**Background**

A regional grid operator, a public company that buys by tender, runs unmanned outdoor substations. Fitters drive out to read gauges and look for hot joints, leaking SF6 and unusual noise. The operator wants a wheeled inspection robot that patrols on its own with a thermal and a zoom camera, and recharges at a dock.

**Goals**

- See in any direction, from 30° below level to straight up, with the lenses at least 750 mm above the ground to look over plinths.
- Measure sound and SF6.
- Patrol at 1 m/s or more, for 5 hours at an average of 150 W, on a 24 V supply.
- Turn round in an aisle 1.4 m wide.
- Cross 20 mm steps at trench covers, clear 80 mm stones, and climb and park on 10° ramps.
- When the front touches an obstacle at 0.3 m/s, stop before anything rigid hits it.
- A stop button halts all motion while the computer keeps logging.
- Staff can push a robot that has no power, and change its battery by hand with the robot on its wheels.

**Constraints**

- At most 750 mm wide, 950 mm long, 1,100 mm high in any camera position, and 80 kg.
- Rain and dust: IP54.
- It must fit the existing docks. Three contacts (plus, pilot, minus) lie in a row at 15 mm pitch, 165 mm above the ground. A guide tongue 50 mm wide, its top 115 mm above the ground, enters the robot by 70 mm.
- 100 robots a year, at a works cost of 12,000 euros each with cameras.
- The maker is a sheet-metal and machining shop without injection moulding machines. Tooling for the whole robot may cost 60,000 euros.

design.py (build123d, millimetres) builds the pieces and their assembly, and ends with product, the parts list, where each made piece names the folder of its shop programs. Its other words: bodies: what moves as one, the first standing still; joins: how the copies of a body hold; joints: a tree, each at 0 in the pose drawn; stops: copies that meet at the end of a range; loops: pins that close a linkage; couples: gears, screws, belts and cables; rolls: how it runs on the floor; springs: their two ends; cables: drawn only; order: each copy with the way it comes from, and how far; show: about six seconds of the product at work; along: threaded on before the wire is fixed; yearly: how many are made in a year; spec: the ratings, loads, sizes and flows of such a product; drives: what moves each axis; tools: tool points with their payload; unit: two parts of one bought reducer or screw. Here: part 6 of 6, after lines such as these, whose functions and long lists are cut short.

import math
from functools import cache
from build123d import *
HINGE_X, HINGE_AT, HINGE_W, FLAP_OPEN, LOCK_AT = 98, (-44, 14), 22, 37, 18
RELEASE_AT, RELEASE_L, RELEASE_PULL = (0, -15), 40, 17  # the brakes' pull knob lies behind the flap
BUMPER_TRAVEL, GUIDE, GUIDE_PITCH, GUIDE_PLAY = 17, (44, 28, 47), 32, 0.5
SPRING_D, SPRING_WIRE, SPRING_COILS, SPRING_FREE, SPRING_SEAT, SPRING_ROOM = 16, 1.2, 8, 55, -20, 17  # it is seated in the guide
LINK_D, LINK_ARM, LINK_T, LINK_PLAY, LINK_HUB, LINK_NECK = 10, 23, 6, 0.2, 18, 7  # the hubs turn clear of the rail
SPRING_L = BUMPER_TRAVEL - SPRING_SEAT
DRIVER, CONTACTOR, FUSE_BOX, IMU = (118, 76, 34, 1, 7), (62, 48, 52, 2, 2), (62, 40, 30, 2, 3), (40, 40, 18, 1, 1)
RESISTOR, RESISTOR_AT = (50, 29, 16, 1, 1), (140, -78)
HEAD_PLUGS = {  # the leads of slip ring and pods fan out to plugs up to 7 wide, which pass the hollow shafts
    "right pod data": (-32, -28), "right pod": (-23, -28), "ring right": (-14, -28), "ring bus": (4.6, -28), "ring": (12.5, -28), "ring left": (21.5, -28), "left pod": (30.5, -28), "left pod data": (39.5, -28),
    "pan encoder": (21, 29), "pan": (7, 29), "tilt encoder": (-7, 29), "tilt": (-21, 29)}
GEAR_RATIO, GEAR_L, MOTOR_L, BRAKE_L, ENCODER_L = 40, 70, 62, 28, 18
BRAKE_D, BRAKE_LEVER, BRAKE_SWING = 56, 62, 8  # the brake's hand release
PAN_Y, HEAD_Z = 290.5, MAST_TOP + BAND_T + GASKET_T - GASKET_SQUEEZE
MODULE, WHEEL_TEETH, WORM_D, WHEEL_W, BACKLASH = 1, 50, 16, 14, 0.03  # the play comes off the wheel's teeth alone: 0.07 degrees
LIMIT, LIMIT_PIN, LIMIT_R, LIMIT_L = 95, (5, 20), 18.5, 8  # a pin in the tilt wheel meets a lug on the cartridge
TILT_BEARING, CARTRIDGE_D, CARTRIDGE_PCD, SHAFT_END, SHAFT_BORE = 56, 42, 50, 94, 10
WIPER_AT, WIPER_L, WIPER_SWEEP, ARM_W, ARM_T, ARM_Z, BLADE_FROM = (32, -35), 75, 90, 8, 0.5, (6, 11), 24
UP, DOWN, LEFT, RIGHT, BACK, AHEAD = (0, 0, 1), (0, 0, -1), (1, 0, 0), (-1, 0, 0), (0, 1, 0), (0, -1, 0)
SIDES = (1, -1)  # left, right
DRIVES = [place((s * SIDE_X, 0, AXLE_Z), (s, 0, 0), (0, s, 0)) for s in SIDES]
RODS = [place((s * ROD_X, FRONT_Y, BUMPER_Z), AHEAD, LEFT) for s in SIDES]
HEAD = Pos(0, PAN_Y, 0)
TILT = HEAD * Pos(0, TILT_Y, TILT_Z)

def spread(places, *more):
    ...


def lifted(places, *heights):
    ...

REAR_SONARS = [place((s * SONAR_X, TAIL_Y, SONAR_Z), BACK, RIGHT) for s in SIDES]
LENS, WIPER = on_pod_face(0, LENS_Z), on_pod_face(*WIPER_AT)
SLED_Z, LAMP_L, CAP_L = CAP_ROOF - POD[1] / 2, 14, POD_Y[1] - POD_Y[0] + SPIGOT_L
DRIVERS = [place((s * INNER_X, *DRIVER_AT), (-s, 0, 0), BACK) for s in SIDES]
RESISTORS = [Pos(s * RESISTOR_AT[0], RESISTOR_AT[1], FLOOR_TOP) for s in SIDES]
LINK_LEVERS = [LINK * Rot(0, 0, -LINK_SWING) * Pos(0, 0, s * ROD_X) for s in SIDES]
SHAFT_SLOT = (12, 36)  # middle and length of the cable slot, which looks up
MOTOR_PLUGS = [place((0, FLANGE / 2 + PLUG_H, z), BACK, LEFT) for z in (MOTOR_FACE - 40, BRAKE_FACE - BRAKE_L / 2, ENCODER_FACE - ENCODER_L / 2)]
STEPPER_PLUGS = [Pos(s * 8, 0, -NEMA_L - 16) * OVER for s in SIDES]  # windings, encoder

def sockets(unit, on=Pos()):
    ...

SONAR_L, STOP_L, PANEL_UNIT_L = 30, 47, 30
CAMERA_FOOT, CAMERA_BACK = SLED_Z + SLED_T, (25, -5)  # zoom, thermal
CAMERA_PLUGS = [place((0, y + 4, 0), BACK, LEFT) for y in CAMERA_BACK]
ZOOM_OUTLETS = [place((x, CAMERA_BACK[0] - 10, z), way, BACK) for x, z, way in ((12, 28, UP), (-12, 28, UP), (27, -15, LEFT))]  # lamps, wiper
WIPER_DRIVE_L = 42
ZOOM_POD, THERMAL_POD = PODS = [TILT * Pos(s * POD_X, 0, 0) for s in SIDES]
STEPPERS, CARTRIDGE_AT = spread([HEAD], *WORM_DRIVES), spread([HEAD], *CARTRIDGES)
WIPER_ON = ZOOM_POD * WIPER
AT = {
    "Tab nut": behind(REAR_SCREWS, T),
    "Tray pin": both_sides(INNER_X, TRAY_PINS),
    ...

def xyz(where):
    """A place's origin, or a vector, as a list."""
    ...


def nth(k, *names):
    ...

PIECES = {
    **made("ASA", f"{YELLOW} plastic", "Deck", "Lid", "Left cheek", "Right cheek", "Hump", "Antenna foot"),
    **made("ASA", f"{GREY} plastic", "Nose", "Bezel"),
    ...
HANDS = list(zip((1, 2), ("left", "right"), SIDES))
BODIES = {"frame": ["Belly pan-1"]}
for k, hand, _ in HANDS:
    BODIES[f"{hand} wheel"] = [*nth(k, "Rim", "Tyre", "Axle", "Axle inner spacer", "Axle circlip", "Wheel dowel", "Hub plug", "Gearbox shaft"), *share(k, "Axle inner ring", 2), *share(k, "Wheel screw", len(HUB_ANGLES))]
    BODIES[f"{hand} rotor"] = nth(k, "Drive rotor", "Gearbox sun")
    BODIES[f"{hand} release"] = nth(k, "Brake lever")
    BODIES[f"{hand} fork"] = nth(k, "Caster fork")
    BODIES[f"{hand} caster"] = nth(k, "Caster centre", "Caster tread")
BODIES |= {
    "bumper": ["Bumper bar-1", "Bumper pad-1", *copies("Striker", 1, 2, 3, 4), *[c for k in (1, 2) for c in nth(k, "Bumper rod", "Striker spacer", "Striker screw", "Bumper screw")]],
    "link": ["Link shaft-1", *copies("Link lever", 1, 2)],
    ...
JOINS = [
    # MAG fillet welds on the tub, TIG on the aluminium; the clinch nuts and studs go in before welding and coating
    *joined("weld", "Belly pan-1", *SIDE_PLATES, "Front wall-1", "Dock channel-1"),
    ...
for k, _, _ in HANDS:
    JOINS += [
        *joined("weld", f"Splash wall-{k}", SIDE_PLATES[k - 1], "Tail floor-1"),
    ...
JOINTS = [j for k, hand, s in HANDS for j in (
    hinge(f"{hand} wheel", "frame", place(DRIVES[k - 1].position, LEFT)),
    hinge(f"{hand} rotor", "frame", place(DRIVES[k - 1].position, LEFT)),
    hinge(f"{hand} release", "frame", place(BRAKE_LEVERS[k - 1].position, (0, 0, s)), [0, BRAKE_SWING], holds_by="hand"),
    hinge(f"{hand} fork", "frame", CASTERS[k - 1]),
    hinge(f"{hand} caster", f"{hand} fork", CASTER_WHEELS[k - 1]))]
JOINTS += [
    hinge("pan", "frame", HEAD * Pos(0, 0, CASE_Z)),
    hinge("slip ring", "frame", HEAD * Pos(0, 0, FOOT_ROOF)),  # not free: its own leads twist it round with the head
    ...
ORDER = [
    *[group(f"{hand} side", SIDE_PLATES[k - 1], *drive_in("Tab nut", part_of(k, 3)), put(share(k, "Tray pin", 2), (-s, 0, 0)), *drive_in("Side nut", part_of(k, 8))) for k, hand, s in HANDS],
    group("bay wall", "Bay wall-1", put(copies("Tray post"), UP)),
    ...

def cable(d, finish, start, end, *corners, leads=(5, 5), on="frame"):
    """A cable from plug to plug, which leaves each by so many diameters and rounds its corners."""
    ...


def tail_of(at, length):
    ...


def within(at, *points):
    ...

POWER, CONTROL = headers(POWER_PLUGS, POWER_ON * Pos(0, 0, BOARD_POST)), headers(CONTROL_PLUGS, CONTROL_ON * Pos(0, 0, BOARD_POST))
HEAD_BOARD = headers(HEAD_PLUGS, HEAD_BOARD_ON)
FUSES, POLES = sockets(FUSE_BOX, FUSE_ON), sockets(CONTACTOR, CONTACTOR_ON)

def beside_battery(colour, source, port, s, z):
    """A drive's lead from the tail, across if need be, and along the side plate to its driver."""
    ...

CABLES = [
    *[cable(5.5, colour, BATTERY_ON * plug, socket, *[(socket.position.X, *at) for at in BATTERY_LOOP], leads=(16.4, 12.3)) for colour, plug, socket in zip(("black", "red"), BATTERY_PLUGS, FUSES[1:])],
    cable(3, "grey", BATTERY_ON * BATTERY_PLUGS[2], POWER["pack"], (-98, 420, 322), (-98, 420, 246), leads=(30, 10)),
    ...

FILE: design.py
for k, hand, s in HANDS:
    ports, (windings, brake, encoder) = sockets(DRIVER, DRIVERS[k - 1]), spread(DRIVES[k - 1:k], *MOTOR_PLUGS)
    axis, pod, slot = ("pan", "tilt")[k - 1], PODS[k - 1], SHAFT_SLOT[0] + 3 + s * 3
    loop = slot + s * 32  # the slack for half a turn of the tilt shaft
    CABLES += [
        beside_battery("red", POLES[2 - k], ports[5], s, 212),
        beside_battery("black", FUSES[6 - 3 * k], ports[6], s, 224),
        cable(6, "orange", ports[3], windings, leads=(5, 11)),
        cable(3.5, "black", ports[4], brake, leads=(22, 12)),
        cable(4, "green", ports[2], encoder, leads=(25, 12)),
        cable(3, "white", ports[1], sockets(RESISTOR, RESISTORS[k - 1])[0], leads=(5, 20)),
        cable(3, "grey", tail_of(REAR_SONARS[k - 1], SONAR_L), POWER[f"{hand} sonar"]),
        *[cable(2.5, colour, STEPPERS[k - 1] * plug, HEAD_BOARD[name], *within(HEAD, (HEAD_PLUGS[name][0] + s * 12, 124, 897)), leads=((114 - (STEPPERS[k - 1] * plug).position.Y + PAN_Y) / 2.5, 5))
          for colour, plug, name in zip(("black", "green"), STEPPER_PLUGS[::-1], (axis, f"{axis} encoder"))],
        cable(3, "black", HEAD_BOARD[f"{hand} pod"], pod * CAMERA_PLUGS[k - 1],
              *within(TILT, (loop, -24, 42), (slot, -24, 42), (slot, 0, 30), (slot, 0, 0), (s * (SHAFT_END + 9), 0, 0), (s * (SHAFT_END + 9), CAMERA_BACK[k - 1] + 28, 0)), leads=(12.8, 8), on=["pan"] * 4 + ["tilt"] * 6),
        cable(2, "black", ZOOM_POD * ZOOM_OUTLETS[k - 1], tail_of(AT["Pod lamp"][k - 1], LAMP_L), leads=(4, 5), on="tilt"),
    ]
CABLES.append(cable(2, "black", ZOOM_POD * ZOOM_OUTLETS[2], tail_of(WIPER_ON, WIPER_DRIVE_L), on="tilt"))

product = {
    "name": "Wheeled substation inspection robot",
    "yearly": 100,
    "pieces": PIECES,
    "bodies": BODIES,
    "joins": JOINS,
    "joints": JOINTS,
    "stops": [
        {"joint": "bumper", "at": 0, "between": ["Striker-1", "Bumper guide-1"]},
        {"joint": "bumper", "at": BUMPER_TRAVEL, "between": ["Bumper rod-1", "Front wall-1"]},
        *[{"joint": "tilt", "at": s * LIMIT, "between": ["Limit pin-1", "Tilt cartridge-2"]} for s in SIDES],
        {"joint": "flap", "at": -FLAP_OPEN, "between": ["Hinge flap leaf-1", "Bezel-1"]},
        {"joint": "flap", "at": 90 - FLAP_OPEN, "between": ["Hinge flap leaf-1", "Hinge leaf-1"]},
    ],
    "loops": [{"between": ["bumper", "link"], "type": "slot", "at": xyz(LINK_LEVERS[0] * Pos(0, -LINK_ARM, 0)), "axis": xyz(LEFT), "along": xyz(UP)}],

    "couples": [
        # The sheath bears on the right lever and the wire runs on to the left one, so they share the knob's pull.
        {"follows": "right release", "drive": "release", "ratio": round(BRAKE_SWING / RELEASE_PULL, 3), "cable": True},
        {"follows": "left release", "drive": "right release", "ratio": 1, "cable": True},
        *[{"follows": f"{hand} rotor", "drive": f"{hand} wheel", "ratio": GEAR_RATIO, "between": nth(k, "Gearbox sun", "Gearbox shaft"), "unit": True} for k, hand, _ in HANDS],
        {"follows": "pan worm", "drive": "pan", "ratio": -WHEEL_TEETH, "between": ["Worm-1", "Worm wheel-1"]},
        {"follows": "tilt worm", "drive": "tilt", "ratio": -WHEEL_TEETH, "between": ["Worm-2", "Worm wheel-2"]},
    ],
    "drives": [
        # Each wheel has a 0.64 N m motor on a 40:1 gearbox. The two brakes give 270 N: they hold on 15 degrees, and stop at 0.4 g.
        # Pan and tilt have a 0.42 N m stepper, run at 1.2 A and 0.33 N m, on a self-locking 50:1 worm in MoS2 grease, of 25 % efficiency at worst.
        *[{"joint": f"{hand} wheel", "by": nth(k, "Drive motor", "Drive rotor"), "rated": 23, "peak": 46, "speed": 450, "brake": True} for k, hand, _ in HANDS],
        {"joint": "pan", "by": ["Stepper-1", "Stepper shaft-1"], "rated": 4, "peak": 6, "speed": 60},
        {"joint": "tilt", "by": ["Stepper-2", "Stepper shaft-2"], "rated": 4, "peak": 6, "speed": 30},
        {"joint": "wiper", "by": ["Wiper drive-1", "Wiper shaft-1"], "rated": 0.15, "peak": 0.3, "speed": 180},
    ],
    "tools": [{"on": "Window-1", "at": xyz(ZOOM_POD * LENS), "payload_kg": 0}],  # it carries nothing but its own cameras
    "rolls": {"along": xyz(AHEAD), "wheels": [w for k, hand, _ in HANDS for w in ([f"{hand} wheel", f"Tyre-{k}"], [f"{hand} caster", f"Caster tread-{k}"])]},
    "springs": [{"copy": f"Bumper spring-{k}", "from": ["frame", xyz(at)], "to": ["bumper", xyz(at * Pos(0, 0, SPRING_L))]} for k, at in enumerate(lifted(RODS, SPRING_SEAT), 1)],
    "cables": CABLES,
    "order": ORDER,
    "show": [
        {"move": {"roll": 500}, "seconds": 2},
        {"move": {"pan": 70, "tilt": 50}, "seconds": 1.2},
        {"move": {"pan": -110, "tilt": -45}, "seconds": 1.8},
        {"move": {"pan": 0, "tilt": 0, "wiper": WIPER_SWEEP}, "seconds": 1.2},
        {"move": {"wiper": 0, "roll": 800}, "seconds": 1.2},
    ],
    "spec": {
        "grams": 60000,
        "size": [667, 823, 942], "volts": 24, "watts": 150, "run_hours": 5,
        "ip": 54,  # the aim, not a test result
    },
}
